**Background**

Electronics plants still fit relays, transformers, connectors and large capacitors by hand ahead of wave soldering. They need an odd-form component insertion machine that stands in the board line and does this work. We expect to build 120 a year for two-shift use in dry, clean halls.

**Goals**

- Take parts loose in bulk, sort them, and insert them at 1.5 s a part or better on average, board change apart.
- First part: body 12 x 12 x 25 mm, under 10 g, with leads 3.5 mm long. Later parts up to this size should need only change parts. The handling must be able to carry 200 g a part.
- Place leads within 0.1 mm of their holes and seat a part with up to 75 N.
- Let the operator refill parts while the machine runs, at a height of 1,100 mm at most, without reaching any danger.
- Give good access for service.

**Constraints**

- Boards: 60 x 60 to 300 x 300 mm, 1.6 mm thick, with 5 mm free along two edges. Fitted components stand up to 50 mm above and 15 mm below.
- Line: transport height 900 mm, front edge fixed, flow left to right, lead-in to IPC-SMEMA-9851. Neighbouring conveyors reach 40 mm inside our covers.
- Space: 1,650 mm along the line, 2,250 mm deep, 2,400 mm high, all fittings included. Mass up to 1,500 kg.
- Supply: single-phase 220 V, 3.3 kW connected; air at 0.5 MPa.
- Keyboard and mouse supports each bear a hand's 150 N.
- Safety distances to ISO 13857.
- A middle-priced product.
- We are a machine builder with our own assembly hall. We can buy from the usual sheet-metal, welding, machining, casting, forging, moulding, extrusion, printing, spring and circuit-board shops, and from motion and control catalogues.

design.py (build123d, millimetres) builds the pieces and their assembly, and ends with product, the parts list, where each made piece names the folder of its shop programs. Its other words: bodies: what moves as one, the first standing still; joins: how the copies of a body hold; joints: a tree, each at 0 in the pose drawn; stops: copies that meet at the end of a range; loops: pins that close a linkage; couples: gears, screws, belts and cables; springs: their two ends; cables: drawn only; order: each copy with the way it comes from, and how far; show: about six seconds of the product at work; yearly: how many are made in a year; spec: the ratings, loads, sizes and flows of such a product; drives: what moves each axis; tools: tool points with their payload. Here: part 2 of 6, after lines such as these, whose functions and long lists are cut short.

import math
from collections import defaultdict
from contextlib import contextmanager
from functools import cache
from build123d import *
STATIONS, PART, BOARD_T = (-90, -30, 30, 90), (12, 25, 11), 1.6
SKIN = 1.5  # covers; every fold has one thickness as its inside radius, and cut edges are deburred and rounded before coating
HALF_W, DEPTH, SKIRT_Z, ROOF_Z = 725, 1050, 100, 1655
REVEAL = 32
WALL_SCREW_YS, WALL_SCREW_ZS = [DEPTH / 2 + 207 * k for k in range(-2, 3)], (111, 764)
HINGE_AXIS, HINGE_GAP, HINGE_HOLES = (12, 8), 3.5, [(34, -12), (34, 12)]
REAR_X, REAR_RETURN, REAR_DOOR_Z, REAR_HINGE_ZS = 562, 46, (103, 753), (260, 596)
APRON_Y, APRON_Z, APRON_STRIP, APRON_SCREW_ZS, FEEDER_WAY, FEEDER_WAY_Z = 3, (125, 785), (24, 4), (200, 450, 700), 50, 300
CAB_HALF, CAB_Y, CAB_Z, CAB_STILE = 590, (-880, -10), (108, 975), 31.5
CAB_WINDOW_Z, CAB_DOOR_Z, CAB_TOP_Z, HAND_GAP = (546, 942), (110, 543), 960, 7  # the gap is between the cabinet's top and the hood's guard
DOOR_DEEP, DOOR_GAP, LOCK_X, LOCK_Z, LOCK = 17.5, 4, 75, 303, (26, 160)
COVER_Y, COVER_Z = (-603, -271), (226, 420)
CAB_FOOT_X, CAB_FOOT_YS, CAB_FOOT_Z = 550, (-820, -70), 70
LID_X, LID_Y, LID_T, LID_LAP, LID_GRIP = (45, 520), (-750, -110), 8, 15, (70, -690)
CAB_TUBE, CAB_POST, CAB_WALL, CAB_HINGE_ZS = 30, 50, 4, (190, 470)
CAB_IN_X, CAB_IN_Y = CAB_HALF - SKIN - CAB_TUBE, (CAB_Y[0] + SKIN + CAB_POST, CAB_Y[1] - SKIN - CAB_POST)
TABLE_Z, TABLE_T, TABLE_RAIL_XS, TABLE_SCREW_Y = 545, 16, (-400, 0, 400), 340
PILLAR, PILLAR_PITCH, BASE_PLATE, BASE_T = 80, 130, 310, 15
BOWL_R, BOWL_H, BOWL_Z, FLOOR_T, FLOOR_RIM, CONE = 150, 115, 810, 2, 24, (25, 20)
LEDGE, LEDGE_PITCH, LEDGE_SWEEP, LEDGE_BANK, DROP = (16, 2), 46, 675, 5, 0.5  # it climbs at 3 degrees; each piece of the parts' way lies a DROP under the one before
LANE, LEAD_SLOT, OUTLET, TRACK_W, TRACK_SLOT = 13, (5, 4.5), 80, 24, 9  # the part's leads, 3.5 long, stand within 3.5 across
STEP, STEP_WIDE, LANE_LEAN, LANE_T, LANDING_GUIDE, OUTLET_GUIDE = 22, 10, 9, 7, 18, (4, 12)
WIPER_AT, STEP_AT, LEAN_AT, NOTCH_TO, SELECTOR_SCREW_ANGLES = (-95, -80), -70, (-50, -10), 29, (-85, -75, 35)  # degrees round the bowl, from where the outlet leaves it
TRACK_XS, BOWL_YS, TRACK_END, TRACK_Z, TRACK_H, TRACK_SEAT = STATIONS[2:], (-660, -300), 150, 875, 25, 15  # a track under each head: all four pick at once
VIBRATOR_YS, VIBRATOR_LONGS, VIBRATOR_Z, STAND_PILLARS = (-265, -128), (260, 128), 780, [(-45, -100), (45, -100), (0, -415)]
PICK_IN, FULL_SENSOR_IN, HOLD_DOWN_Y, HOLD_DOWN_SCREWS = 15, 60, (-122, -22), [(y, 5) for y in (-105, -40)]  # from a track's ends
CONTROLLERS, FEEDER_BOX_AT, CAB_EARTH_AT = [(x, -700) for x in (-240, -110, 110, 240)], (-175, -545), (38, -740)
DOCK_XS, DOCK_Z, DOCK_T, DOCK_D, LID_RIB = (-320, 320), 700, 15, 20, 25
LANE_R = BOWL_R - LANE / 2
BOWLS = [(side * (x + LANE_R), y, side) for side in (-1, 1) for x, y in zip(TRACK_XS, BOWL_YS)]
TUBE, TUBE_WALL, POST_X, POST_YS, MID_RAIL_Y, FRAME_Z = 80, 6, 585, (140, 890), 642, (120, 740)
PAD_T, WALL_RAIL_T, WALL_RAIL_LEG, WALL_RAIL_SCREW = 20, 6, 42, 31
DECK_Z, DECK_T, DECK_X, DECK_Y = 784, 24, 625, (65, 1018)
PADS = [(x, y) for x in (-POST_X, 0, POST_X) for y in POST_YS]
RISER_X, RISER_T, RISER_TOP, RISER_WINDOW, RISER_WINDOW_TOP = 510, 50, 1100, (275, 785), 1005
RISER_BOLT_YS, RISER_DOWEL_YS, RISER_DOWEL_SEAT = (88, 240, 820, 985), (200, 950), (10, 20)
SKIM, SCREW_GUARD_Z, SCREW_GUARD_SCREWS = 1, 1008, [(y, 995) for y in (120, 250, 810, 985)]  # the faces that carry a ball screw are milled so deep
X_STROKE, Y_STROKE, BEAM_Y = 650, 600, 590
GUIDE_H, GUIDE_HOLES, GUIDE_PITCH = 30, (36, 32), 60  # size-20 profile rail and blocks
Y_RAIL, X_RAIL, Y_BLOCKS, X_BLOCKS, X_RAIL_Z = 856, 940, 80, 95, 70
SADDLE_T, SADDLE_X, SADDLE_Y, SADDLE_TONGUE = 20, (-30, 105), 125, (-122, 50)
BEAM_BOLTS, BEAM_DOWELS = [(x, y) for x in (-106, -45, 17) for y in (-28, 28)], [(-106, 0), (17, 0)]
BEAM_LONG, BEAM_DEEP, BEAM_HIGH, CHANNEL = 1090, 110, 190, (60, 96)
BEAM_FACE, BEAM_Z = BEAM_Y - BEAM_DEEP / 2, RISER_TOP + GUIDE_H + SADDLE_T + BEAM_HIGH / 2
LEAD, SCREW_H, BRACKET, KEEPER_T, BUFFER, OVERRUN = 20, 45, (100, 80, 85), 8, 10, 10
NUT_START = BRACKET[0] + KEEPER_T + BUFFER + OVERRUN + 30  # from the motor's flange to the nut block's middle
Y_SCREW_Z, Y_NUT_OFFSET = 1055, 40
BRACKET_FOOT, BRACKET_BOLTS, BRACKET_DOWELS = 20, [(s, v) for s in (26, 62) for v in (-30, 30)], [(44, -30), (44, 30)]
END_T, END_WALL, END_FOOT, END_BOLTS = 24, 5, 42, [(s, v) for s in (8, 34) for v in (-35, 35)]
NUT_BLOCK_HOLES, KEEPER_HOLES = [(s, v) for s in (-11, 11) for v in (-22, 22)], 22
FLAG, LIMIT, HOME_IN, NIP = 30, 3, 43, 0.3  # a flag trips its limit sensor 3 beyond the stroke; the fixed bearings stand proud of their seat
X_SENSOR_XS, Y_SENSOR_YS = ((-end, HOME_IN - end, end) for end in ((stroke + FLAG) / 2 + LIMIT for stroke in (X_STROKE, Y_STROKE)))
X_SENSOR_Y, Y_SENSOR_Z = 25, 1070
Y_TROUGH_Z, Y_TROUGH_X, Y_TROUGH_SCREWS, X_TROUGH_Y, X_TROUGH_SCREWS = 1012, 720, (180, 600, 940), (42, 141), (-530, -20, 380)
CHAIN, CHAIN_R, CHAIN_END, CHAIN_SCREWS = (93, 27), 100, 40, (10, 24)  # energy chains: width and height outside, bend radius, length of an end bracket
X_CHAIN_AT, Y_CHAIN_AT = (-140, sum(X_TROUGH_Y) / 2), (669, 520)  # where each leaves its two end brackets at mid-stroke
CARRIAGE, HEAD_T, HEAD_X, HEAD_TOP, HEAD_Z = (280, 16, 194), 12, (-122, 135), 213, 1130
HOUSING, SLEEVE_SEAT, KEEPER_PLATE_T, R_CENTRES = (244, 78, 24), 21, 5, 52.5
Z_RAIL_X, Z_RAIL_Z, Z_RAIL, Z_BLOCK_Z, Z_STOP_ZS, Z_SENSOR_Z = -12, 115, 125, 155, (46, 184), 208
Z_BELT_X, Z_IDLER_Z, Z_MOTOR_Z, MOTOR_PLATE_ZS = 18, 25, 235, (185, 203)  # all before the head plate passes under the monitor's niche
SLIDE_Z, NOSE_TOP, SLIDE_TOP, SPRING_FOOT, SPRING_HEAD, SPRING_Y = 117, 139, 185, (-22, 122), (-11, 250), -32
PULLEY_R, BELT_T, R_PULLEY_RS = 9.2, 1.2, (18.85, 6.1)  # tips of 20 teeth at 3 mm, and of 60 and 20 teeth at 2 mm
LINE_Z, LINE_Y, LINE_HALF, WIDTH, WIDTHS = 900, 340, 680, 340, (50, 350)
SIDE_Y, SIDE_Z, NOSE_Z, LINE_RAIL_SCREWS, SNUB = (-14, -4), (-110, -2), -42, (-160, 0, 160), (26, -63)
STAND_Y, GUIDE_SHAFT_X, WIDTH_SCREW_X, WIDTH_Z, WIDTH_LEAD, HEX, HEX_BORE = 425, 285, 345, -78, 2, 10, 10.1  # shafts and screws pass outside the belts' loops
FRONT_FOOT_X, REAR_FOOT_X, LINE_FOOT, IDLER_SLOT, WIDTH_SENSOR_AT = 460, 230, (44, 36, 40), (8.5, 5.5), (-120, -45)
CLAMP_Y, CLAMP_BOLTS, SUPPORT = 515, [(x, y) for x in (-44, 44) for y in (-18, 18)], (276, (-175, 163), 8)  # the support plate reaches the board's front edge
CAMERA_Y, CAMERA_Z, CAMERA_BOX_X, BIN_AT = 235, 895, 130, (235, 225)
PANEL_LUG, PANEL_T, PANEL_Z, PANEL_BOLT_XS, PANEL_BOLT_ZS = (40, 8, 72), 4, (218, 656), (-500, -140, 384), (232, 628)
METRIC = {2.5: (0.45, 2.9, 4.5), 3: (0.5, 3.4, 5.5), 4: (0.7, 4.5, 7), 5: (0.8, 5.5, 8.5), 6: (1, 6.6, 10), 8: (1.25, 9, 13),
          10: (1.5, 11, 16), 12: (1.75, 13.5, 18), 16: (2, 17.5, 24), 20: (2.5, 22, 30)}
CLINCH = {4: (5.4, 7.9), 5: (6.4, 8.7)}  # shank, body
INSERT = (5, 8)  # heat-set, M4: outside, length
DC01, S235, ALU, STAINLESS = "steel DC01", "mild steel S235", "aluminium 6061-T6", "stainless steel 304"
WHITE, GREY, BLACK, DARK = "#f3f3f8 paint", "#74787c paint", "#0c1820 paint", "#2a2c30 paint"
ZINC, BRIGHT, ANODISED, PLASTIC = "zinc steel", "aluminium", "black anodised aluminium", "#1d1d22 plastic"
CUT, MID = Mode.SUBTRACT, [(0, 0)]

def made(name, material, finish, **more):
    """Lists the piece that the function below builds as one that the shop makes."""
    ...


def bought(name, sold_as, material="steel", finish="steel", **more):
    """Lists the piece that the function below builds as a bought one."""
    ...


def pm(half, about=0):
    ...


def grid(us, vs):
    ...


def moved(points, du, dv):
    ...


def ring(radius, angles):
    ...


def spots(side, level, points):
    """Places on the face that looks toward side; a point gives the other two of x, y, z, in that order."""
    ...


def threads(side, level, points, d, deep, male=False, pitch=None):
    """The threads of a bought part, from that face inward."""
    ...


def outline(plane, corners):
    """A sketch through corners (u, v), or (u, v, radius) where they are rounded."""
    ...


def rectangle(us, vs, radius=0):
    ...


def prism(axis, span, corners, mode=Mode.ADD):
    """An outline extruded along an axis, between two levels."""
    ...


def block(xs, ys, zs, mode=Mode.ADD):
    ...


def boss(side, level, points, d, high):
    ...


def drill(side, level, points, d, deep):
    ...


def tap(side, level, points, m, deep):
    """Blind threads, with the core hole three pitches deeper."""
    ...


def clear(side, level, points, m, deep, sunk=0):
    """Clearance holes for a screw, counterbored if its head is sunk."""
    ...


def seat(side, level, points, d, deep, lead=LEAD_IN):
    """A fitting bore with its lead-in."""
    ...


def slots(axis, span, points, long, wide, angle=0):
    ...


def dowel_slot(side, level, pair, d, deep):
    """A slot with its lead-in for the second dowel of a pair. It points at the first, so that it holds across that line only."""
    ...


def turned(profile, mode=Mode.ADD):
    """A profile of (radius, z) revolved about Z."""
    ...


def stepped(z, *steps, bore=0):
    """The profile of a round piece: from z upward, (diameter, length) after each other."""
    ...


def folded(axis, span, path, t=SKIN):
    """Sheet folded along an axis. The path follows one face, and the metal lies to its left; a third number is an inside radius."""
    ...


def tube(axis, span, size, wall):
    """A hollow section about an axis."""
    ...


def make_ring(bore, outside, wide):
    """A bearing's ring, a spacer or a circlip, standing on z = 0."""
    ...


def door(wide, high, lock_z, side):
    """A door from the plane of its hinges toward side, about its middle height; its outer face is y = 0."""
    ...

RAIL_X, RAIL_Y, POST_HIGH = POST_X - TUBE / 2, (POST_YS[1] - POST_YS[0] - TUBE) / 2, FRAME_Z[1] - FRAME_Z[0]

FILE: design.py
@made("Frame post", S235, DARK)
def make_frame_post():
    with BuildPart() as part:
        tube("Z", (0, POST_HIGH), (TUBE, TUBE), TUBE_WALL)
        drill("+Y", TUBE / 2, [(0, POST_HIGH / 2)], 7, TUBE_WALL)  # vent
    return part.part


@made("Long rail", S235, DARK)
def make_long_rail():
    with BuildPart() as part:
        tube("X", pm(RAIL_X), (TUBE, TUBE), TUBE_WALL)
        drill("+Y", TUBE / 2, MID, 8, TUBE_WALL)  # vent, and thread for the mullion
    return part.part


@made("Side rail", S235, DARK)
def make_side_rail():
    with BuildPart() as part:
        tube("Y", pm(RAIL_Y), (TUBE, TUBE), TUBE_WALL)
        drill("-Z", -TUBE / 2, MID, 7, TUBE_WALL)  # vent
    return part.part


def pad(m):
    with BuildPart() as part:
        prism("Z", (0, PAD_T), rectangle(pm(TUBE / 2 - 2), pm(TUBE / 2 - 2), 10))
        drill("+Z", PAD_T, MID, m, PAD_T)
    return part.part


@made("Foot plate", S235, DARK)
def make_foot_plate():
    return pad(20)


@made("Deck pad", S235, DARK)
def make_deck_pad():
    """The deck is levelled on shims, which take up the frame's weld distortion; they are left out"""
    return pad(12)


@made("Docking pad", S235, DARK)
def make_docking_pad():
    return pad(10)


@made("Panel lug", S235, DARK)
def make_panel_lug():
    """Brings a screw of the electrical panel into the rear opening."""
    wide, t, high = PANEL_LUG
    with BuildPart() as part:
        prism("Y", (-t, 0), rectangle(pm(wide / 2), (12 - high, 12), 4))
        drill("+Y", 0, MID, 6, t)
    return part.part


@made("Wall rail", S235, DARK)
def make_wall_rail():
    """Reaches from the frame to a side wall."""
    with BuildPart() as part:
        folded("Y", pm(450), [(POST_X + TUBE / 2 - HALF_W + SKIN, 0), (0, 0), (0, WALL_RAIL_LEG)], WALL_RAIL_T)
        drill("+X", 0, [(y - DEPTH / 2, WALL_RAIL_SCREW) for y in WALL_SCREW_YS], 6, WALL_RAIL_T)
    return part.part


@made("Base floor", DC01, DARK)
def make_base_floor():
    """Closes the electrical bay from below."""
    front = REVEAL + 2
    with BuildPart() as part:
        prism("Z", (-SKIN, 0), rectangle(pm(HALF_W - 10), (front, DEPTH - REAR_RETURN - 2), 10))
        prism("Z", (-SKIN, 0), rectangle(pm(REAR_X - 30), (DEPTH / 2, DEPTH - DOOR_DEEP - 8), 10))
        for x, y in grid(pm(POST_X), POST_YS):
            prism("Z", (-SKIN, 0), rectangle(pm(TUBE / 2 - 1, x), pm(TUBE / 2 - 1, y), 10), CUT)
    return part.part


MULLION_SCREWS = grid([0], pm(POST_HIGH / 2 - TUBE / 2))


@made("Rear mullion", S235, DARK)
def make_rear_mullion():
    """The rear doors shut on it, and their cams turn behind it; it comes off to let the electrical panel out."""
    t, half = 4, MULLION_SCREWS[1][1]
    deep = POST_YS[1] + TUBE / 2 - DEPTH + DOOR_DEEP + t
    with BuildPart() as part:
        folded("X", pm(30), [(deep, -half - 14), (deep, 28 - half), (0, 28 - half), (0, half - 28), (deep, half - 28), (deep, half + 14)], t)
        clear("+Y", deep, MULLION_SCREWS, 8, t)
    return part.part


LINE_FEET = [(x, LINE_Y + SIDE_Y[0], 180) for x in pm(FRONT_FOOT_X)] + [(x, LINE_Y + STAND_Y + 10, 0) for x in pm(REAR_FOOT_X)]
LINE_FOOT_BOLTS = [(x + dx, y + (-25 if turn else 25)) for x, y, turn in LINE_FEET for dx in pm(12)]
CAMERA_FEET = (CAMERA_Y + 42, CAMERA_Y - 54)
BIN_SCREWS = moved(grid(pm(45), [0]), *BIN_AT)
DECK_WAYS = [(0, CAMERA_Y), (220, 975), (170, 300)]  # cable holes


@made("Deck", S235, "steel")
def make_deck():
    with BuildPart() as part:
        prism("Z", (-DECK_T, 0), rectangle(pm(DECK_X), DECK_Y, 12))
        prism("Z", (-DECK_T, 0), rectangle(pm(37), pm(17, CLAMP_Y), 4), CUT)
        slots("Z", (-DECK_T, 0), DECK_WAYS[:1], 220, 30)
        slots("Z", (-DECK_T, 0), DECK_WAYS[1:], 70, 30)
        clear("+Z", 0, PADS + grid(pm(RISER_X), RISER_BOLT_YS), 12, DECK_T)
        drill("+Z", 0, grid(pm(RISER_X), RISER_DOWEL_YS), 10, DECK_T)
        drill("+Z", 0, LINE_FOOT_BOLTS + moved(CLAMP_BOLTS, 0, CLAMP_Y), 6, DECK_T)
        tap("+Z", 0, grid(pm(100), CAMERA_FEET) + BIN_SCREWS, 5, 10)
    return part.part


def rail_holes(long, pitch=GUIDE_PITCH):
    count = int(long // pitch) + (long % pitch > 0)
    return [pitch * (k - (count - 1) / 2) for k in range(count)]


def end_block_at(stroke):
    """From a screw motor's flange to the near face of the floating bearing's block."""
    return NUT_START + stroke + 25 + OVERRUN + BUFFER


Y_MOTOR_Y, X_MOTOR_X = BEAM_Y + Y_NUT_OFFSET - NUT_START - Y_STROKE / 2, NUT_START + X_STROKE / 2
RISER_HIGH, SCREW_BAND_Z = RISER_TOP - DECK_Z, Y_SCREW_Z - DECK_Z - 44


def riser_outline(stock=0):
    (front, rear), top = RISER_WINDOW, RISER_WINDOW_TOP - DECK_Z
    return [(DECK_Y[0], -stock), (front, -stock), (front, top - 45, 10), (front + 45, top, 10), (rear - 45, top, 10), (rear, top - 45, 10), (rear, -stock),
            (DECK_Y[1], -stock), (DECK_Y[1], RISER_HIGH + 3 + stock), (DECK_Y[0], RISER_HIGH + 3 + stock)]


def riser(side):
    """A bridge over the conveyor, on a dowel in a hole at the front and one in a slot at the rear.
    The left Y rail lies against its shoulder; the right one has room to be set parallel."""
    face, out = "+X" if side > 0 else "-X", side * RISER_T / 2
    with BuildPart() as part:
        prism("X", pm(RISER_T / 2), riser_outline())
        block((-out, -10 if side < 0 else 10.5), DECK_Y, (RISER_HIGH, RISER_HIGH + 3), CUT)
        tap("+Z", RISER_HIGH, [(0, BEAM_Y + y) for y in rail_holes(Y_RAIL)], 5, 13)
        tap("-Z", 0, grid([0], RISER_BOLT_YS), 12, 24)
        seat("-Z", 0, [(0, RISER_DOWEL_YS[0])], *RISER_DOWEL_SEAT)
        dowel_slot("-Z", 0, grid([0], RISER_DOWEL_YS), *RISER_DOWEL_SEAT)
        if side < 0:
            milled = out + SKIM
            block((out, milled), DECK_Y, (SCREW_BAND_Z, RISER_HIGH + 3), CUT)
            tap(face, milled, moved(BRACKET_BOLTS, Y_MOTOR_Y, Y_SCREW_Z - DECK_Z), 8, 14)
            seat(face, milled, moved(BRACKET_DOWELS, Y_MOTOR_Y, Y_SCREW_Z - DECK_Z), 6, 12)
            tap(face, milled, moved(END_BOLTS, Y_MOTOR_Y + end_block_at(Y_STROKE), Y_SCREW_Z - DECK_Z), 6, 13)
            tap(face, out, moved(SCREW_GUARD_SCREWS, 0, -DECK_Z), 5, 10)
        else:
            tap(face, out, grid([BEAM_Y + y for y in Y_SENSOR_YS], pm(9.5, Y_SENSOR_Z - DECK_Z)), 3, 8)
            tap(face, out, grid(Y_TROUGH_SCREWS, [Y_TROUGH_Z + 20 - DECK_Z]), 6, 13)
    return part.part


@made("Left riser", S235, DARK)
def make_left_riser():
    return riser(-1)


@made("Right riser", S235, DARK)
def make_right_riser():
    return riser(1)


@made("Screw guard", DC01, ZINC)
def make_screw_guard():
    """From the left riser to the wall: it shuts the Y screw and its nut off from the board opening below."""
    reach = RISER_X + RISER_T / 2 - HALF_W + 5
    with BuildPart() as part:
        folded("Y", (DECK_Y[0] + 25, DECK_Y[1] - 15), [(reach + SKIN, SCREW_GUARD_Z + 30), (reach + SKIN, SCREW_GUARD_Z), (0, SCREW_GUARD_Z), (0, SCREW_GUARD_Z - 22)][::-1])
        prism("Z", (SCREW_GUARD_Z - 5, SCREW_GUARD_Z + 35), rectangle((reach - 10, reach + 65), (DECK_Y[1] - 50, DEPTH), 5), CUT)  # cables run down this corner
        clear("+X", 0, SCREW_GUARD_SCREWS, 5, SKIN)
    return part.part


# ---------------------------------------------------------------- feeder cabinet

CAB_FRAME_Z, CAB_MID_Y = (FRAME_Z[0], CAB_TOP_Z), sum(CAB_Y) / 2
CAB_RAIL_Y = (CAB_IN_Y[1] - CAB_IN_Y[0]) / 2
COVER_SCREWS = grid((COVER_Y[0] + 12, COVER_Y[1] - 12), (COVER_Z[0] + 12, COVER_Z[1] - 12))
CAB_RAIL_HOLES, LID_BAR_YS = (-450, 450), (-260, -90)


@made("Cabinet post", S235, GREY)
def make_cabinet_post():
    with BuildPart() as part:
        tube("Z", CAB_FRAME_Z, (CAB_TUBE, CAB_POST), CAB_WALL)
        drill("+X", CAB_TUBE / 2, [(y - SKIN - CAB_POST / 2, z + dz) for z in CAB_HINGE_ZS for y, dz in HINGE_HOLES], 4, CAB_TUBE)
    return part.part


@made("Cabinet rail", S235, GREY)
def make_cabinet_rail():
    with BuildPart() as part:
        tube("X", pm(CAB_IN_X), (CAB_TUBE, CAB_TUBE), CAB_WALL)
        drill("+Z", CAB_TUBE / 2, grid(CAB_RAIL_HOLES, [0]), 4, CAB_WALL)
    return part.part


@made("Cabinet cross rail", S235, GREY)
def make_cabinet_cross_rail():
    with BuildPart() as part:
        tube("Y", pm(CAB_RAIL_Y), (CAB_TUBE, CAB_TUBE), CAB_WALL)
        drill("+Z", CAB_TUBE / 2, MID, 5, CAB_WALL)  # vent
    return part.part


@made("Table lug", S235, GREY)
def make_table_lug():
    """Beside a cross rail; it takes a screw of the feeder table"""
    with BuildPart() as part:
        block(pm(CAB_TUBE / 2), pm(20), (-BASE_T, 0))
        drill("+Z", 0, MID, 8, BASE_T)
    return part.part


FOOT_BLOCK = [(8, 0), (31, 0), (32, 1), (32, CAB_FRAME_Z[0] - CAB_FOOT_Z), (8, CAB_FRAME_Z[0] - CAB_FOOT_Z)]


@made("Foot block", S235, "#e8e8ec paint")
def make_foot_block():
    with BuildPart() as part:
        turned(FOOT_BLOCK)
    return part.part


@made("Door keeper", S235, GREY)
def make_door_keeper():
    """The doors shut on it, and their cams turn behind it"""
    with BuildPart() as part:
        block(pm(30), (0, 4), (CAB_Z[0] + 2, TABLE_Z - 1))
    return part.part


@made("Window strip", S235, GREY)
def make_window_strip():
    """The window is taped to it"""
    with BuildPart() as part:
        block(pm(10), (0, 4), CAB_WINDOW_Z)
    return part.part


@made("Window sill", DC01, GREY)
def make_window_sill():
    """Backs the window's upper or lower edge"""
    with BuildPart() as part:
        folded("X", pm(CAB_IN_X - 21), [(0, 17), (0, 0), (38, 0)], 2)
    return part.part


@made("Top stiffener", DC01, GREY)
def make_top_stiffener():
    """Under the strip between the filling lids"""
    with BuildPart() as part:
        folded("Y", pm(CAB_RAIL_Y - 3, CAB_MID_Y), [(-30, 0), (-30, -20), (30, -20), (30, 0)], 2)
    return part.part


@made("Docking plate", S235, GREY)
def make_docking_plate():
    """Across the cabinet's back: a hole and a slot take the machine's two pins, and so keep the tracks under the heads"""
    with BuildPart() as part:
        block(pm(CAB_IN_X), (-DOCK_T, 0), pm(28))
        drill("+Y", 0, [(DOCK_XS[0], 0)], DOCK_D + 0.2, DOCK_T)
        slots("Y", (-DOCK_T, 0), [(DOCK_XS[1], 0)], DOCK_D + 6, DOCK_D + 0.2)
    return part.part


def cabinet_side(side):
    out, stile = side * CAB_HALF, side * (CAB_HALF - CAB_STILE)
    with BuildPart() as part:
        folded("Z", CAB_Z, [(stile, CAB_Y[0]), (out, CAB_Y[0]), (out, CAB_Y[1]), (stile, CAB_Y[1])][::side])
        if side > 0:
            prism("X", (out - SKIN, out), rectangle((COVER_Y[0] + 24, COVER_Y[1] - 24), (COVER_Z[0] + 24, COVER_Z[1] - 24), 6), CUT)
            drill("+X", out, COVER_SCREWS, CLINCH[4][0], SKIN)
    return part.part


@made("Cabinet right side", DC01, GREY)
def make_cabinet_right_side():
    return cabinet_side(1)


@made("Cabinet left side", DC01, GREY)
def make_cabinet_left_side():
    return cabinet_side(-1)


@made("Service cover", DC01, GREY)
def make_service_cover():
    with BuildPart() as part:
        prism("X", (0, SKIN), rectangle(COVER_Y, COVER_Z, 4))
        clear("+X", SKIN, COVER_SCREWS, 4, SKIN)
    return part.part


@made("Cabinet back", DC01, GREY)
def make_cabinet_back():
    """Shuts the bowls off from the heads, so that they can be filled while the machine runs. Above each track a slot of 28 x 18 is left,
    for which ISO 13857 asks 120 to the danger; the pick points are 165 away"""
    with BuildPart() as part:
        block(pm(CAB_IN_X), (0, SKIN), (CAB_FRAME_Z[0] + 8, CAB_TOP_Z - 8))
        for x in STATIONS:
            prism("Y", (0, SKIN), rectangle(pm(TRACK_W / 2 + 2, x), (TRACK_Z - 7, TRACK_Z + TRACK_SEAT + PART[1] + 3), 2), CUT)
        drill("+Y", SKIN, grid(DOCK_XS, [DOCK_Z]), 40, SKIN)
        drill("+Y", SKIN, [(0, FEEDER_WAY_Z)], FEEDER_WAY, SKIN)
    return part.part


@made("Cabinet floor", DC01, GREY)
def make_cabinet_floor():
    """Lies on the lowest rails"""
    with BuildPart() as part:
        prism("Z", (0, SKIN), rectangle(pm(CAB_IN_X + CAB_TUBE / 2), pm(CAB_RAIL_Y - 1, CAB_MID_Y), 3))
    return part.part


TOP_SCREWS = grid(CAB_RAIL_HOLES, (CAB_IN_Y[0] - CAB_TUBE / 2, CAB_IN_Y[1] + CAB_TUBE / 2))


@made("Cabinet top", DC01, "#5c5f65 paint")
def make_cabinet_top():
    with BuildPart() as part:
        block(pm(CAB_HALF - SKIN - 0.5), (CAB_Y[0] + 2 * SKIN, CAB_Y[1] - 2 * SKIN), (0, SKIN))
        block(pm(CAB_HALF - CAB_STILE - 0.5), (CAB_Y[1] - 20, -HAND_GAP), (0, SKIN))  # the tongue that keeps hands from the heads
        folded("X", pm(CAB_HALF - CAB_STILE - 0.5), [(CAB_Y[0] + 10, SKIN), (CAB_Y[0], SKIN), (CAB_Y[0], CAB_WINDOW_Z[1] - CAB_TOP_Z)])
        for xs in (LID_X, (-LID_X[1], -LID_X[0])):
            prism("Z", (0, SKIN), rectangle(xs, LID_Y, 10), CUT)
        clear("+Z", SKIN, TOP_SCREWS, 4, SKIN)
        drill("+Z", SKIN, grid([0], LID_BAR_YS), CLINCH[4][0], SKIN)
    return part.part


@made("Filling lid", "acrylic", "#55575f clear plastic")
def make_filling_lid():
    with BuildPart() as part:
        prism("Z", pm(LID_T / 2), rectangle((LID_X[0] - LID_LAP, LID_X[1] + LID_LAP), (LID_Y[0] - LID_LAP, LID_Y[1] + LID_LAP), 10))
        drill("+Z", LID_T / 2, [LID_GRIP], 28, LID_T)
    return part.part


@made("Lid rib", "acrylic", "#55575f clear plastic")
def make_lid_rib():
    """Two are cemented under each lid; they drop into the opening and locate it both ways"""
    with BuildPart() as part:
        prism("Z", (-LID_T, 0), rectangle(pm((LID_X[1] - LID_X[0]) / 2 - 1.5), pm(LID_RIB / 2), 10))
    return part.part


@made("Lid bar", ALU, BRIGHT)
def make_lid_bar():
    """The bright bar between the lids."""
    with BuildPart() as part:
        prism("Z", (0, LID_T), rectangle(pm(LID_X[0] - LID_LAP - 2), (LID_BAR_YS[0] - 60, LID_BAR_YS[1] + 60), 4))
        clear("+Z", LID_T, grid([0], LID_BAR_YS), 4, LID_T)
    return part.part


@made("Cabinet window", "acrylic", "#2a4260 clear plastic")
def make_cabinet_window():
    with BuildPart() as part:
        prism("Y", (0, 5), rectangle(pm(CAB_IN_X - 0.5), (CAB_WINDOW_Z[0], CAB_WINDOW_Z[1] + 12), 2))
    return part.part


CAB_DOOR = (CAB_IN_X, CAB_DOOR_Z[1] - CAB_DOOR_Z[0], LOCK_Z - sum(CAB_DOOR_Z) / 2)


@made("Cabinet left door", DC01, GREY)
def make_cabinet_left_door():
    return door(*CAB_DOOR, 1)


@made("Cabinet right door", DC01, GREY)
def make_cabinet_right_door():
    return door(*CAB_DOOR, -1)


# ---------------------------------------------------------------- feeders

PILLARS = [(x + dx, y + dy) for x, y, _ in BOWLS for dx, dy in grid(pm(PILLAR_PITCH), pm(PILLAR_PITCH))]
TABLE_SCREWS = grid(pm(TABLE_RAIL_XS[-1] - CAB_TUBE), pm(TABLE_SCREW_Y, CAB_MID_Y))
DRIVE_FEET, BASE_Z = ring(105, range(0, 360, 90)), TABLE_Z + TABLE_T + PILLAR
DRIVE_HIGH, TALL_PILLAR = BOWL_Z - BASE_Z - BASE_T, VIBRATOR_Z - BASE_T - TABLE_Z - TABLE_T
VIBRATORS = [(side * x, y) for side in (-1, 1) for x, y in zip(TRACK_XS, VIBRATOR_YS)]
TABLE_WAY, FEEDER_BOX_SCREWS, FEEDER_PLUGS = (0, -480), grid([0], pm(46)), grid([0], pm(19))


def vibrator_screws(long):
    return grid([0], pm(long / 2 - 24))


VIBRATOR_SCREWS = [spot for (x, y), long in zip(VIBRATORS, 2 * VIBRATOR_LONGS) for spot in moved(vibrator_screws(long), x, y)]


@made("Feeder table", S235, DARK)
def make_feeder_table():
    with BuildPart() as part:
        prism("Z", (0, TABLE_T), rectangle(pm(CAB_IN_X - 12), pm(CAB_RAIL_Y - 3, CAB_MID_Y), 10))
        slots("Z", (0, TABLE_T), [TABLE_WAY], 220, 36)
        clear("+Z", TABLE_T, TABLE_SCREWS, 8, TABLE_T)
        drill("+Z", TABLE_T, PILLARS + STAND_PILLARS, 10, TABLE_T)
        drill("+Z", TABLE_T, [(x, y + dy) for x, y in CONTROLLERS for dy in pm(82)] + moved(FEEDER_BOX_SCREWS, *FEEDER_BOX_AT), 5, TABLE_T)
    return part.part


def pillar_profile(high):
    """An M10 stud with its undercut below the shoulder."""
    return [(0, -15), (4, -15), (5, -14), (5, -3), (3.8, -3), (3.8, 0), (14.5, 0), (15, 0.5), (15, high - 0.5), (14.5, high), (0, high)]


def pillar(high):
    with BuildPart() as part:
        turned(pillar_profile(high))
        tap("+Z", high, MID, 8, 18)
        drill("+X", 15, [(0, high / 2)], 8.5, 30)  # for a tommy bar
    return part.part


@made("Bowl pillar", "free-cutting steel 11SMnPb30", ZINC, threads=threads("+Z", -3, MID, 10, 12, True))
def make_bowl_pillar():
    return pillar(PILLAR)


@made("Track pillar", "free-cutting steel 11SMnPb30", ZINC, threads=threads("+Z", -3, MID, 10, 12, True))
def make_track_pillar():
    return pillar(TALL_PILLAR)


DOCK_REACH = POST_YS[0] - TUBE / 2 - PAD_T - CAB_IN_Y[1] - CAB_TUBE
DOCKING_PIN = pillar_profile(DOCK_REACH)[:-1] + [(DOCK_D / 2, DOCK_REACH), (DOCK_D / 2, DOCK_REACH + 6), (6.5, DOCK_REACH + DOCK_T - 1), (0, DOCK_REACH + DOCK_T - 1)]


@made("Docking pin", "free-cutting steel 11SMnPb30", ZINC, threads=threads("+Z", -3, MID, 10, 12, True))
def make_docking_pin():
    """Its cone finds the cabinet's plate, which a knob draws against its shoulder."""
    with BuildPart() as part:
        turned(DOCKING_PIN)
        tap("+Z", DOCKING_PIN[-1][1], MID, 8, 18)
        drill("+X", 15, [(0, DOCK_REACH - 15)], 8.5, 30)  # for a tommy bar
    return part.part


@bought("Docking knob", "star knob 50 with steel collar and stud M8 x 16", "PA6", PLASTIC, threads=threads("+Z", 0, MID, 8, 16, True))
def make_docking_knob():
    with BuildPart() as part:
        turned(stepped(-16, (8, 16), (36, 4), (22, 14), (50, 14)))
        drill("+Z", 32, ring(30, range(0, 360, 60)), 18, 14)
    return part.part


@made("Bowl base", S235, ZINC)
def make_bowl_base():
    with BuildPart() as part:
        prism("Z", (0, BASE_T), rectangle(pm(BASE_PLATE / 2), pm(BASE_PLATE / 2), 10))
        clear("+Z", BASE_T, grid(pm(PILLAR_PITCH), pm(PILLAR_PITCH)) + DRIVE_FEET, 8, BASE_T)
    return part.part


@made("Track stand", S235, ZINC)
def make_track_stand():
    with BuildPart() as part:
        half = [(58, -435, 8), (58, -190, 8), (120, -190, 8), (120, CAB_IN_Y[1] - 4, 8)]
        prism("Z", (-BASE_T, 0), half + [(-x, y, r) for x, y, r in half[::-1]])
        clear("+Z", 0, STAND_PILLARS, 8, BASE_T)
        clear("+Z", 0, VIBRATOR_SCREWS, 6, BASE_T)
    return part.part


BOWL_DRIVE = dict(finish="#9aa0a8 paint", grams=34000, threads=threads("-Z", 0, DRIVE_FEET, 8, 14) + threads("+Z", DRIVE_HIGH + CONE[1], MID, 12, 24))


@bought("Right bowl drive", "vibratory bowl drive 270, clockwise, 220 V 150 W, on rubber feet", **BOWL_DRIVE)
@bought("Left bowl drive", "vibratory bowl drive 270, anticlockwise, 220 V 150 W, on rubber feet", **BOWL_DRIVE)
def make_bowl_drive():
    with BuildPart() as part:
        turned(stepped(16, (270, DRIVE_HIGH - 32), (230, 4), (280, 12), (40, CONE[1])))
        boss("+Z", 0, DRIVE_FEET, 40, 16)
        drill("-Z", 0, DRIVE_FEET, 8, 14)
        drill("+Z", DRIVE_HIGH + CONE[1], MID, 12, 24)
    return part.part


def vibrator(long):
    high, half = TRACK_Z - VIBRATOR_Z, long / 2
    with BuildPart() as part:
        block(pm(24), pm(half), (0, 32))
        block(pm(18), pm(half - 4), (high - 16, high))
        block(pm(16), pm(half - 36), (32, high - 22))
        for y in pm(half - 12):  # leaf springs
            prism("X", pm(15), [(y + 4, 30), (y + 6, 30), (y - 4, high - 14), (y - 6, high - 14)])
        drill("-Z", 0, vibrator_screws(long), 6, 13)
        drill("+Z", high, vibrator_screws(long), 4, 10)
    return part.part


def vibrator_threads(long):
    return threads("-Z", 0, vibrator_screws(long), 6, 13) + threads("+Z", TRACK_Z - VIBRATOR_Z, vibrator_screws(long), 4, 10)


@bought("Long vibrator", "linear vibratory drive 260, 220 V 40 W", finish="#9aa0a8 paint", grams=6000, threads=vibrator_threads(VIBRATOR_LONGS[0]))
def make_long_vibrator():
    return vibrator(VIBRATOR_LONGS[0])


@bought("Short vibrator", "linear vibratory drive 130, 220 V 20 W", finish="#9aa0a8 paint", grams=3000, threads=vibrator_threads(VIBRATOR_LONGS[1]))
def make_short_vibrator():
    return vibrator(VIBRATOR_LONGS[1])


@bought("Feeder controller", "two-channel vibrator controller 220 V 3 A with fuse, run inputs and track-full input", "aluminium", "#c9ccd0 paint", grams=1100)
def make_feeder_controller():
    with BuildPart() as part:
        block(pm(50), pm(90), (-2, 0))
        block(pm(50), pm(72), (-70, -2))
        boss("-Y", -72, grid(pm(22), [-36]), 20, 8)
        clear("+Z", 0, grid([0], pm(82)), 5, 2)
    return part.part


FLOOR_PROFILE = [(BOWL_R - 0.1, 0), (BOWL_R - FLOOR_RIM, 0), (CONE[0], CONE[1]), (6.75, CONE[1])]
CLIMB, LEDGE_R = LEDGE_PITCH / (math.tau * LANE_R), BOWL_R - LEDGE[0] / 2 - 0.1


def on_lane(angle, lean=0, lift=0):
    """A section of a left bowl's selector: on the middle of its seat, with X outward and Y up; it leans toward the bowl's middle."""
    z = TRACK_Z + TRACK_SEAT + DROP - BOWL_Z - CLIMB * (OUTLET - LANE_R * math.radians(angle))
    return Plane(Rot(0, 0, angle) * Pos(LANE_R, 0, z + lift) * Rot(0, -lean, 0) * Rot(90, 0, 0))


SELECTOR_SCREWS = [Rot(0, 0, angle) * spots("+X", BOWL_R, [(0, on_lane(angle).origin.Z + lift)])[0] for angle, lift in zip(SELECTOR_SCREW_ANGLES, (14, 14, 0))]
LEDGE_START = Rot(0, 0, WIPER_AT[0] - 0.3 - LEDGE_SWEEP) * Pos(LEDGE_R, 0, on_lane(WIPER_AT[0] - LEDGE_SWEEP).origin.Z + STEP + DROP - LEDGE[1] / 2)


def right_hand(left):
    with BuildPart() as part:
        add(mirror(left, Plane.YZ, mode=Mode.PRIVATE))
    return part.part

@made("Left bowl wall", STAINLESS, "stainless steel")
def make_left_bowl_wall():
    """Rolled and seam-welded, with a notch where the outlet leaves."""
    with BuildPart() as part:
        revolve(outline(Plane.XZ.rotated((0, 0, NOTCH_TO + 0.2)), rectangle((BOWL_R, BOWL_R + SKIN), (0, BOWL_H))), Axis.Z, 359.8)
        revolve(outline(Plane.XZ.rotated((0, 0, -0.5)), rectangle(pm(5, BOWL_R), (round(on_lane(0).origin.Z - LANE_T - 1), BOWL_H))), Axis.Z, NOTCH_TO + 0.6, mode=CUT)
        with Locations(*SELECTOR_SCREWS):
            Cylinder(METRIC[4][1] / 2, 4 * SKIN, mode=CUT)
    return part.part


@made("Right bowl wall", STAINLESS, "stainless steel")
def make_right_bowl_wall():
    return right_hand(make_left_bowl_wall())


@made("Bowl floor", STAINLESS, "stainless steel")
def make_bowl_floor():
    with BuildPart() as part:
        turned(FLOOR_PROFILE + [(r, z + FLOOR_T) for r, z in FLOOR_PROFILE[::-1]])
    return part.part


@made("Left bowl ledge", STAINLESS, "stainless steel")
def make_left_bowl_ledge():
    """One flat bar, wound on edge without a joint and banked toward the wall. Its foot is ground flat, so that its top runs out into the floor."""
    with BuildPart() as part:
        with BuildLine() as line:
            add(LEDGE_START * Helix(LEDGE_PITCH, LEDGE_PITCH * LEDGE_SWEEP / 360, LEDGE_R, (-LEDGE_R, 0, 0), mode=Mode.PRIVATE))
        with BuildSketch(Plane(line.line @ 0, LEDGE_START.x_axis.direction, line.line % 0)):
            Rectangle(*LEDGE, rotation=LEDGE_BANK)
        sweep(is_frenet=True)
        split(bisect_by=Plane.XY.offset(FLOOR_T))
    return part.part


@made("Right bowl ledge", STAINLESS, "stainless steel")
def make_right_bowl_ledge():
    return right_hand(make_left_bowl_ledge())


@made("Left bowl selector", "PA12", "#e6e4dc plastic")
def make_left_bowl_selector():
    """The change part that sorts the parts, which come up lying. Its nose wipes standing and stacked ones off the turn below, and crosswise ones fall from its narrow top.
    The rest tip over the step and land on end. The lane then leans inward, and only those stay whose leads are in its slot; the outlet takes them to the track."""
    half, wall, bank = LANE / 2, LANE / 2 + 2, math.tan(math.radians(LEDGE_BANK))
    edge, guide = half - STEP_WIDE, half + OUTLET_GUIDE[0]
    slot = [(LEAD_SLOT[0] / 2, 0), (LEAD_SLOT[0] / 2, -LEAD_SLOT[1]), (-LEAD_SLOT[0] / 2, -LEAD_SLOT[1]), (-LEAD_SLOT[0] / 2, 0)]
    riser = [(-guide, -LANE_T - 1), (wall, -LANE_T - 1), (wall, STEP - wall * bank), (edge, STEP - edge * bank), (edge, 8), (-guide, 1)]
    lane = [(-half - 1, -LANE_T), (wall, -LANE_T), (wall, 0), *slot, (-half - 1, 0)]
    outlet = [(-guide, -LANE_T), (guide, -LANE_T), (guide, OUTLET_GUIDE[1]), (half, OUTLET_GUIDE[1]), (half, 0), *slot, (-half, 0), (-half, OUTLET_GUIDE[1]), (-guide, OUTLET_GUIDE[1])]
    with BuildPart() as part:
        loft([outline(on_lane(angle), riser) for angle in range(WIPER_AT[0], STEP_AT + 1, 5)])
        nose = ring(BOWL_R + 1, [WIPER_AT[0] - 1]) + ring(LANE_R - guide - 0.5, [WIPER_AT[1], WIPER_AT[0] - 1])
        prism("Z", (0, on_lane(WIPER_AT[0]).origin.Z + STEP - 4), nose, CUT)
        loft([outline(on_lane(angle, LANE_LEAN * (LEAN_AT[0] <= angle <= LEAN_AT[1])), lane) for angle in (STEP_AT - 3, *range(STEP_AT + 10, 1, 10))])
        loft([outline(on_lane(STEP_AT + angle), rectangle((0.5 - guide, -half - 0.5), (1 - LANE_T, LANDING_GUIDE))) for angle in (-2, 4, 10)])
        boss_z = SELECTOR_SCREWS[-1].position.Z
        revolve(outline(Plane.XZ.rotated((0, 0, 14)), rectangle((BOWL_R - 14, BOWL_R + 1), pm(6, boss_z))), Axis.Z, SELECTOR_SCREW_ANGLES[-1] - 10)
        block((LANE_R - half - 1, BOWL_R + 1), (1, OUTLET), (0, BOWL_H), CUT)
        Cylinder(BOWL_R, 2 * BOWL_H, mode=Mode.INTERSECT)
        extrude(outline(on_lane(0), outlet), OUTLET * math.hypot(1, CLIMB), dir=(0, 1, CLIMB))
        for side in (-1, 1):  # the outlet's flare
            prism("Z", (0, BOWL_H), [(LANE_R + side * x, y) for x, y in ((half - 0.2, 0), (guide - 1, 0), (half - 0.2, 16))], CUT)
        with Locations(*SELECTOR_SCREWS):
            Cylinder(INSERT[0] / 2, 30, mode=CUT)
    return part.part


@made("Right bowl selector", "PA12", "#e6e4dc plastic")
def make_right_bowl_selector():
    return right_hand(make_left_bowl_selector())


def track(bowl_y, middle, long):
    """The parts ride in at the flared mouth, on two shoulders with their leads in the slot; the closed end is the pick point."""
    start = bowl_y + OUTLET + 1.5 - TRACK_END
    with BuildPart() as part:
        block(pm(TRACK_W / 2), (start, 0), (0, TRACK_H))
        for zs, wide in (((TRACK_SEAT, TRACK_H), LANE), ((9, TRACK_SEAT), TRACK_SLOT)):
            half = [(wide / 2 + 3, start - 5), (wide / 2, start + 10), (wide / 2, -8, 3)]
            prism("Z", zs, half + [(-c[0], *c[1:]) for c in half[::-1]], CUT)
        clear("+Z", 9, moved(vibrator_screws(long), 0, middle - TRACK_END), 4, 9, 4.5)
        drill("+Y", 0, [(0, 20)], 4, 8)
        drill("+X", TRACK_W / 2, [(start + FULL_SENSOR_IN, 20)], 4, TRACK_W)
        tap("+X", TRACK_W / 2, HOLD_DOWN_SCREWS, 3, 8)
    return part.part


@made("Long track", "stainless steel 303", "stainless steel")
def make_long_track():
    return track(BOWL_YS[0], VIBRATOR_YS[0], VIBRATOR_LONGS[0])


@made("Short track", "stainless steel 303", "stainless steel")
def make_short_track():
    return track(BOWL_YS[1], VIBRATOR_YS[1], VIBRATOR_LONGS[1])


@made("Hold-down", STAINLESS, "stainless steel")
def make_hold_down():
    """Roofs the queue up to the second part, which so stays upright and in the track when the first is lifted out."""
    top = TRACK_SEAT + PART[1] + 0.7
    with BuildPart() as part:
        folded("Y", HOLD_DOWN_Y, [(-5, top), (TRACK_W / 2, top), (TRACK_W / 2, 0)])
        clear("+X", TRACK_W / 2 + SKIN, HOLD_DOWN_SCREWS, 3, SKIN)
    return part.part


@bought("Part sensor", "diffuse optical sensor M4, 24 V", threads=threads("+Z", 0, MID, 4, 5, True))
def make_part_sensor():
    with BuildPart() as part:
        turned(stepped(-5, (4, 5), (7, 3), (4, 5)))
    return part.part


FEEDER_BOX = "terminal box 250 V 10 A with two keyed round plugs, for mains and signals"


@bought("Feeder box", FEEDER_BOX, "PA6", "#9aa0a8 plastic", grams=260)
def make_feeder_box():
    with BuildPart() as part:
        block(pm(10), pm(52), (-3, 0))
        prism("Z", (-46, 0), rectangle(pm(36), pm(40), 4))
        drill("-Z", -46, FEEDER_PLUGS, 20, 12)
        clear("+Z", 0, FEEDER_BOX_SCREWS, 5, 3)
    return part.part


@bought("Feeder plug", FEEDER_BOX, "PA6", PLASTIC, grams=40)
def make_feeder_plug():
    with BuildPart() as part:
        turned(stepped(-96, (16, 14), (24, 22), (28, 14), (20, 12)))
    return part.part


# ---------------------------------------------------------------- gantry

GUIDE, MINI_GUIDE = "profile rail linear guide size 20, with wipers", "miniature linear guide size 12"
GUIDE_SPOTS = grid(pm(GUIDE_HOLES[0] / 2), pm(GUIDE_HOLES[1] / 2))
BALL_SCREW, BIG_SERVO = "ground ball screw 20 x 20 with flanged nut and wipers", "AC servo motor 220 V 750 W 3000 rpm with 17-bit encoder"
BIG_FLANGE, NUT_FLANGE = ring(45, range(45, 360, 90)), ring(25, (-30, 30, 150, 210))


def rail_section(wide, high, play=0):
    half = [(wide / 2, -play), (wide / 2, 0.3 * high), (0.38 * wide, 0.42 * high), (0.38 * wide, 0.6 * high), (wide / 2, 0.72 * high), (wide / 2, high + play)]
    return [(v + play, z) for v, z in half] + [(-v - play, z) for v, z in half[::-1]]


def guide_rail(long):
    with BuildPart() as part:
        prism("X", pm(long / 2), rail_section(20, 17.5))
        clear("+Z", 17.5, grid(rail_holes(long), [0]), 5, 17.5, 8.5)
    return part.part


@bought("Y rail", GUIDE)
def make_y_rail():
    return guide_rail(Y_RAIL)


@bought("X rail", GUIDE)
def make_x_rail():
    return guide_rail(X_RAIL)


@bought("Guide block", GUIDE, grams=300, threads=threads("+Z", GUIDE_H, GUIDE_SPOTS, 5, 7.5))
def make_guide_block():
    with BuildPart() as part:
        block(pm(25), pm(22), (4.6, GUIDE_H))
        block(pm(38.5), pm(21), (4.6, GUIDE_H - 1))
        prism("X", pm(40), rail_section(20, 17.5, 0.03), CUT)
        drill("+Z", GUIDE_H, GUIDE_SPOTS, 5, 7.5)
    return part.part


def servo(size, long, pilot, flange, holes, m, shaft):
    """A square servo behind its flange at z = 0, with its plug toward +Y."""
    with BuildPart() as part:
        prism("Z", (-long, 0), rectangle(pm(size / 2), pm(size / 2), size / 12))
        drill("+Z", -flange, holes, METRIC[m][2] + 1.5, long)
        boss("+Z", 0, MID, *pilot)
        block(pm(size / 5), (size / 2, size / 2 + 10), (4 - long, 26 - long))
        clear("+Z", 0, holes, m, flange)
        drill("+Z", pilot[1], MID, shaft + 0.1, long / 2)
    return part.part


def rotor(d, inside, out, flat=0):
    """Its flat looks toward -Y."""
    with BuildPart() as part:
        turned([(0, -inside), (d / 2, -inside), (d / 2, out - 0.5), (d / 2 - 0.5, out), (0, out)])
        if flat:
            block(pm(d / 2), (-d / 2, flat - d / 2), (5, out), CUT)
    return part.part


@bought("Gantry motor", BIG_SERVO, "aluminium", DARK, grams=2400)
def make_gantry_motor():
    return servo(80, 122, (70, 3), 8, BIG_FLANGE, 6, 19)


@bought("Gantry rotor", BIG_SERVO)
def make_gantry_rotor():
    return rotor(19, 58, 35)


COUPLING_SCREWS = grid([14], (25, 51))


@bought("Screw coupling", "clamping disc coupling 40, bores 19 and 12", "aluminium", BRIGHT, threads=threads("-X", 0.5, COUPLING_SCREWS, 4, 12))
def make_screw_coupling():
    with BuildPart() as part:
        turned(stepped(16, (40, 19), (36, 6), (40, 19), bore=12))
        drill("-Z", 16, MID, 19, 22)
        for zs in ((16, 35), (41, 60)):
            block(pm(0.5), (0, 20), zs, CUT)
        drill("-X", -20, COUPLING_SCREWS, 4, 40)
        clear("-X", -20, COUPLING_SCREWS, 4, 20, 15)
    return part.part


def ball_screw(stroke):
    """Along Z from the motor's flange: drive end, M15 x 1 thread, journal, screw, floating journal with its groove."""
    shoulder = end_block_at(stroke) + 8
    with BuildPart() as part:
        turned(stepped(41, (12, 21), (15, BRACKET[0] - 62), (20, shoulder - BRACKET[0]), (15, 9), (14.3, 1.1), (15, 3)))
    return part.part


SCREW_THREAD = threads("+Z", 83.5, MID, 15, 21.5, True, 1)  # it runs 1.5 under the bearings, so that the nut clamps them


@bought("Y ball screw", BALL_SCREW, threads=SCREW_THREAD)
def make_y_ball_screw():
    return ball_screw(Y_STROKE)


@bought("X ball screw", BALL_SCREW, threads=SCREW_THREAD)
def make_x_ball_screw():
    return ball_screw(X_STROKE)


@bought("Ball nut", BALL_SCREW)
def make_ball_nut():
    with BuildPart() as part:
        turned(stepped(-30, (62, 10), (39, 45), bore=20.1))
        block(pm(40), pm(20.5), pm(40), Mode.INTERSECT)
        clear("-Z", -30, NUT_FLANGE, 5, 10)
    return part.part


@bought("Screw lock nut", "precision lock nut M15 x 1", threads=threads("+Z", 82, MID, 15, 17, pitch=1))
def make_screw_lock_nut():
    with BuildPart() as part:
        turned(stepped(65, (25, 9), (20, 8), bore=15))
    return part.part


@bought("Screw buffer", "urethane buffer ring 44 x 23 x 10", "TPU", "#d8b23a plastic")
def make_screw_buffer():
    return make_ring(23, 44, BUFFER)


@bought("Screw circlip", "circlip DIN 471 15")
def make_screw_circlip():
    return make_ring(14.3, 19.5, 1)


@made("Motor bracket", ALU, BRIGHT)
def make_motor_bracket():
    """Carries a screw's motor at x = 0 and its pair of fixed bearings at the far end; the disc coupling takes up the error between the two seats."""
    long, (_, wide, high) = BRACKET[0] - NIP, BRACKET
    with BuildPart() as part:
        block((0, long), pm(wide / 2), (0, high))
        block((14, 74), pm(wide / 2), (BRACKET_FOOT, high), CUT)
        seat("-X", 0, [(0, SCREW_H)], 70.04, 4)
        drill("-X", 0, [(0, SCREW_H)], 46, 14)
        tap("-X", 0, moved(BIG_FLANGE, 0, SCREW_H), 6, 14)
        seat("+X", long, [(0, SCREW_H)], 32, 18 - NIP)
        drill("+X", long, [(0, SCREW_H)], 27, long - 74)
        tap("+X", long, grid(pm(KEEPER_HOLES), pm(KEEPER_HOLES, SCREW_H)), 5, 11)
        clear("+Z", BRACKET_FOOT, BRACKET_BOLTS, 8, BRACKET_FOOT)
        drill("+Z", BRACKET_FOOT, BRACKET_DOWELS[:1], 6, BRACKET_FOOT)
        dowel_slot("-Z", 0, BRACKET_DOWELS, 6, BRACKET_FOOT)
    return part.part


@made("Bearing keeper", S235, "blackened steel")
def make_bearing_keeper():
    with BuildPart() as part:
        prism("Z", (0, KEEPER_T), rectangle(pm(31), pm(31), 6))
        drill("+Z", KEEPER_T, MID, 27, KEEPER_T)
        clear("+Z", KEEPER_T, grid(pm(KEEPER_HOLES), pm(KEEPER_HOLES)), 5, KEEPER_T)
    return part.part


@made("End block", ALU, BRIGHT)
def make_end_block():
    """The floating bearing slides in its bore. The wall before it backs the buffer."""
    half = [(42, 0), (42, 16), (24, 16, 5.5), (24, SCREW_H + 24, 12)]
    with BuildPart() as part:
        prism("X", (0, END_T), half + [(-c[0], *c[1:]) for c in half[::-1]])
        block((END_T, END_FOOT), pm(42), (0, 16))
        seat("+X", END_T, [(0, SCREW_H)], 32, END_T - END_WALL)
        drill("+X", END_T, [(0, SCREW_H)], 22, END_T)
        clear("+Z", 16, END_BOLTS, 6, 16)
    return part.part


def nut_block(reach):
    """Round the ball nut on Z, which finds its own place before its screws are tightened; the face at y = reach is screwed to what the nut drives."""
    with BuildPart() as part:
        prism("Z", pm(20), [(-32, -26, 6), (32, -26, 6), (32, reach), (-32, reach)])
        seat("-Z", -20, MID, 39.5, 40)
        tap("-Z", -20, NUT_FLANGE, 5, 13)
        tap("+Y", reach, [(v, s) for s, v in NUT_BLOCK_HOLES], 6, 14)
    return part.part


X_NUT_REACH, Y_NUT_REACH = CHANNEL[0] + GUIDE_H - SCREW_H, RISER_TOP + GUIDE_H - Y_SCREW_Z
Y_SCREW_X = RISER_T / 2 - SKIM + SCREW_H  # outward from the Y rail


@made("X nut block", ALU, BRIGHT)
def make_x_nut_block():
    return nut_block(X_NUT_REACH)


@made("Y nut block", ALU, BRIGHT)
def make_y_nut_block():
    return nut_block(Y_NUT_REACH)


SADDLE_BLOCK_HOLES = [(v, y + s) for y in pm(Y_BLOCKS) for s, v in GUIDE_SPOTS]
SADDLE_NUT_HOLES = [(Y_SCREW_X + v, s - Y_NUT_OFFSET) for s, v in NUT_BLOCK_HOLES]
SADDLE_CHAIN_HOLES, SADDLE_FLAG_HOLES = grid([85], (-105, -75)), grid(pm(8), [SADDLE_T / 2])


@made("Saddle", ALU, BRIGHT)
def make_saddle():
    """X points outward; its tongue reaches in under the beam, where two dowels, in a hole and a slot, set the beam square. The left one takes the nut block, the right one the chain and the flag."""
    half = [(SADDLE_X[1], SADDLE_Y, 6), (SADDLE_X[0], SADDLE_Y, 6), (SADDLE_X[0], SADDLE_TONGUE[1], 8), (*SADDLE_TONGUE, 6)]
    with BuildPart() as part:
        prism("Z", (0, SADDLE_T), half + [(x, -y, r) for x, y, r in half[::-1]])
        clear("+Z", SADDLE_T, SADDLE_BLOCK_HOLES, 5, SADDLE_T, 6)
        clear("+Z", SADDLE_T, SADDLE_NUT_HOLES, 6, SADDLE_T, 7)
        clear("-Z", 0, BEAM_BOLTS, 8, SADDLE_T, 9)
        drill("+Z", SADDLE_T, BEAM_DOWELS[:1], 8, SADDLE_T)
        dowel_slot("+Z", SADDLE_T, BEAM_DOWELS, 8, SADDLE_T)
        drill("+Z", SADDLE_T, SADDLE_CHAIN_HOLES, 6, SADDLE_T)
        tap("+X", SADDLE_X[1], SADDLE_FLAG_HOLES, 4, 9)
    return part.part


BEAM_OUTLINE = [(-2, -BEAM_HIGH / 2 - SKIM), (BEAM_DEEP, -BEAM_HIGH / 2 - SKIM), (BEAM_DEEP, BEAM_HIGH / 2, 2), (-2, BEAM_HIGH / 2), (-2, CHANNEL[1] / 2),
                (CHANNEL[0] - SKIM, CHANNEL[1] / 2, 3), (CHANNEL[0] - SKIM, -CHANNEL[1] / 2, 3), (-2, -CHANNEL[1] / 2)]
SCREW_SEAT, CHAIN_SPOTS = 86, grid(CHAIN_SCREWS, [0])
X_TROUGH_HOLES = grid(X_TROUGH_SCREWS, X_CHAIN_AT[1:]) + moved(CHAIN_SPOTS, *X_CHAIN_AT)
Y_CHAIN_HOLES = moved(grid([0], CHAIN_SCREWS), *Y_CHAIN_AT)
BEAM_VOIDS = [rectangle((16, 102), (56, 85), 5), rectangle((16, 102), (-79, -56), 5), rectangle((76, 102), pm(48), 5)]


@made("Beam", "aluminium 6063-T6", BRIGHT)
def make_beam():
    """An extrusion with the screw in its channel; its underside, the rail seats at y = 0 and the screw's seat are milled."""
    low, floor = -BEAM_HIGH / 2, CHANNEL[0]
    with BuildPart() as part:
        prism("X", pm(BEAM_LONG / 2), BEAM_OUTLINE)
        for void in BEAM_VOIDS:
            prism("X", pm(BEAM_LONG / 2), void, CUT)
        block(pm(BEAM_LONG / 2), (-2, BEAM_DEEP), (low - SKIM, low), CUT)
        block(pm(BEAM_LONG / 2), (-2, 0), pm(X_RAIL_Z + 10), CUT)
        block(pm(BEAM_LONG / 2), (0, floor), pm(SCREW_SEAT / 2), CUT)
        drill("-Y", 0, grid(rail_holes(X_RAIL), pm(X_RAIL_Z)), 5, 16)
        drill("-Y", floor, [(X_MOTOR_X - s, v) for s, v in BRACKET_BOLTS], 8, 16)
        seat("-Y", floor, [(X_MOTOR_X - s, v) for s, v in BRACKET_DOWELS], 6, 16)
        drill("-Y", floor, [(X_MOTOR_X - end_block_at(X_STROKE) - s, v) for s, v in END_BOLTS], 6, 16)
        drill("-Z", low, [(side * (RISER_X + x), BEAM_DEEP / 2 + y) for side in (-1, 1) for x, y in BEAM_BOLTS], 8, 16)
        seat("-Z", low, [(side * (RISER_X + x), BEAM_DEEP / 2 + y) for side in (-1, 1) for x, y in BEAM_DOWELS], 8, 16)
        tap("-Z", low, grid(X_SENSOR_XS, pm(9.5, X_SENSOR_Y)), 3, 8)
        drill("+Z", -low, X_TROUGH_HOLES, 4, 10)
    return part.part


@bought("Slot sensor", "slotted optical sensor 24 V, slot 5", "PBT-GF30", PLASTIC)
def make_slot_sensor():
    with BuildPart() as part:
        block(pm(12.7), pm(3.5), (0, 4))
        block(pm(6.5), pm(3.5), (4, 22))
        block(pm(2.5), pm(3.5), (10, 22), CUT)
        clear("+Z", 4, grid(pm(9.5), [0]), 3, 4)
    return part.part


@made("Y flag", DC01, ZINC)
def make_y_flag():
    down, reach = Y_SENSOR_Z - RISER_TOP - GUIDE_H - SKIN / 2, RISER_T / 2 + 13 - SADDLE_X[1]
    with BuildPart() as part:
        folded("Y", pm(FLAG / 2), [(reach, down), (SKIN, down), (SKIN, SADDLE_T - 2)])
        clear("+X", SKIN, SADDLE_FLAG_HOLES, 4, SKIN)
    return part.part


X_FLAG_HOLES = grid(pm(8), [-92])


@made("X flag", DC01, ZINC)
def make_x_flag():
    """From the carriage's back, under the beam and up into the sensors."""
    reach, low = GUIDE_H + X_SENSOR_Y + SKIN / 2, -BEAM_HIGH / 2 - 28
    with BuildPart() as part:
        folded("X", pm(FLAG / 2), [(0, -85), (0, low), (reach, low), (reach, low + 15)])
        clear("+Y", SKIN, X_FLAG_HOLES, 4, SKIN)
    return part.part


@made("Y chain trough", DC01, ZINC)
def make_y_chain_trough():
    wide = Y_TROUGH_X - RISER_X - RISER_T / 2
    with BuildPart() as part:
        folded("Y", (Y_TROUGH_SCREWS[0] - 40, Y_TROUGH_SCREWS[-1] + 20), [(0, 32), (0, 0), (wide, 0), (wide, 32)], 2)
        clear("+X", 2, grid(Y_TROUGH_SCREWS, [20]), 6, 2)
        drill("+X", wide, grid(Y_TROUGH_SCREWS, [20]), 12, 2)  # for the driver
        drill("+Z", 2, moved(Y_CHAIN_HOLES, -RISER_X - RISER_T / 2, 0), CLINCH[4][0], 2)
    return part.part


@made("X chain trough", DC01, ZINC)
def make_x_chain_trough():
    front, rear = X_TROUGH_Y
    with BuildPart() as part:
        folded("X", (-BEAM_LONG / 2, X_TROUGH_SCREWS[-1] + 40), [(front, 24), (front, 0), (rear, 0), (rear, 24)])
        clear("+Z", SKIN, X_TROUGH_HOLES, 4, SKIN)
    return part.part


Y_CHAIN_ZS = Y_TROUGH_Z + 2, Y_TROUGH_Z + 2 + 2 * CHAIN_R  # under its fixed and its moving end
X_CHAIN_ZS = BEAM_Z + BEAM_HIGH / 2 + SKIN, BEAM_Z + BEAM_HIGH / 2 + SKIN + 2 * CHAIN_R
CHAIN_BRACKET_T = 3


@made("Chain bracket", DC01, ZINC)
def make_chain_bracket():
    """Carries the moving end of the Y chain beside the right saddle."""
    t, high = CHAIN_BRACKET_T, Y_CHAIN_ZS[1] - RISER_TOP - GUIDE_H - SADDLE_T
    with BuildPart() as part:
        folded("Y", (-120, -24), [(70, 0), (110, 0), (110, high - t), (Y_TROUGH_X - RISER_X - 4, high - t)], t)
        clear("+Z", t, SADDLE_CHAIN_HOLES, 6, t)
        drill("+Z", high, moved(Y_CHAIN_HOLES, -RISER_X, -BEAM_Y), 4, t)
    return part.part


@bought("Chain end", "end bracket with strain-relief comb, sold with its energy chain 77 x 21 inside, bend radius 100", "PA6-GF30", PLASTIC)
def make_chain_end():
    """The links leave it at x = 0."""
    wide, high = CHAIN
    with BuildPart() as part:
        block((0, CHAIN_END), pm(wide / 2), (0, high))
        block((0, CHAIN_END), pm(wide / 2 - 8), (3, high), CUT)
        for y in range(-30, 31, 10):
            block((CHAIN_END - 9, CHAIN_END), pm(2, y), (0, 3), CUT)
        clear("+Z", 3, CHAIN_SPOTS, 4, 3)
    return part.part


# ---------------------------------------------------------------- head

CARRIAGE_Z = BEAM_Z - HEAD_Z
CARRIAGE_BLOCK_HOLES = [(x + s, z + v) for x, z in grid(pm(X_BLOCKS), pm(X_RAIL_Z)) for s, v in GUIDE_SPOTS]
SMALL_FLANGE, SPLINE_FLANGE, MINI_SPOTS = ring(23, (45, 225)), ring(16.5, range(45, 360, 90)), grid(pm(10), pm(10))
Z_RAIL_HOLES = [Z_RAIL_Z + z for z in rail_holes(Z_RAIL, 25)]
DOWN_CAMERA_SCREWS = grid((-62, -38), [-HOUSING[2] / 2])
BELT_SIDE = Z_BELT_X - PULLEY_R - BELT_T
CLAMP_SCREWS, RETAINER_SCREWS, FLAG_SCREW = grid([-29], (SLIDE_Z + 5, SLIDE_Z + 17)), [(-10.5, -10.5), (10.5, 10.5)], (-21, -19)
Z_SERVO, R_SERVO = "AC servo motor 220 V 100 W 3000 rpm with 17-bit encoder", "AC servo motor 220 V 50 W 3000 rpm with absolute encoder"
SPLINE, GRIPPER = "hollow ball spline 13 with flanged nut", "pneumatic parallel gripper cylinder, bore 10, spring-opened"


def stations(points):
    return [(x + u, v) for x in STATIONS for u, v in points]
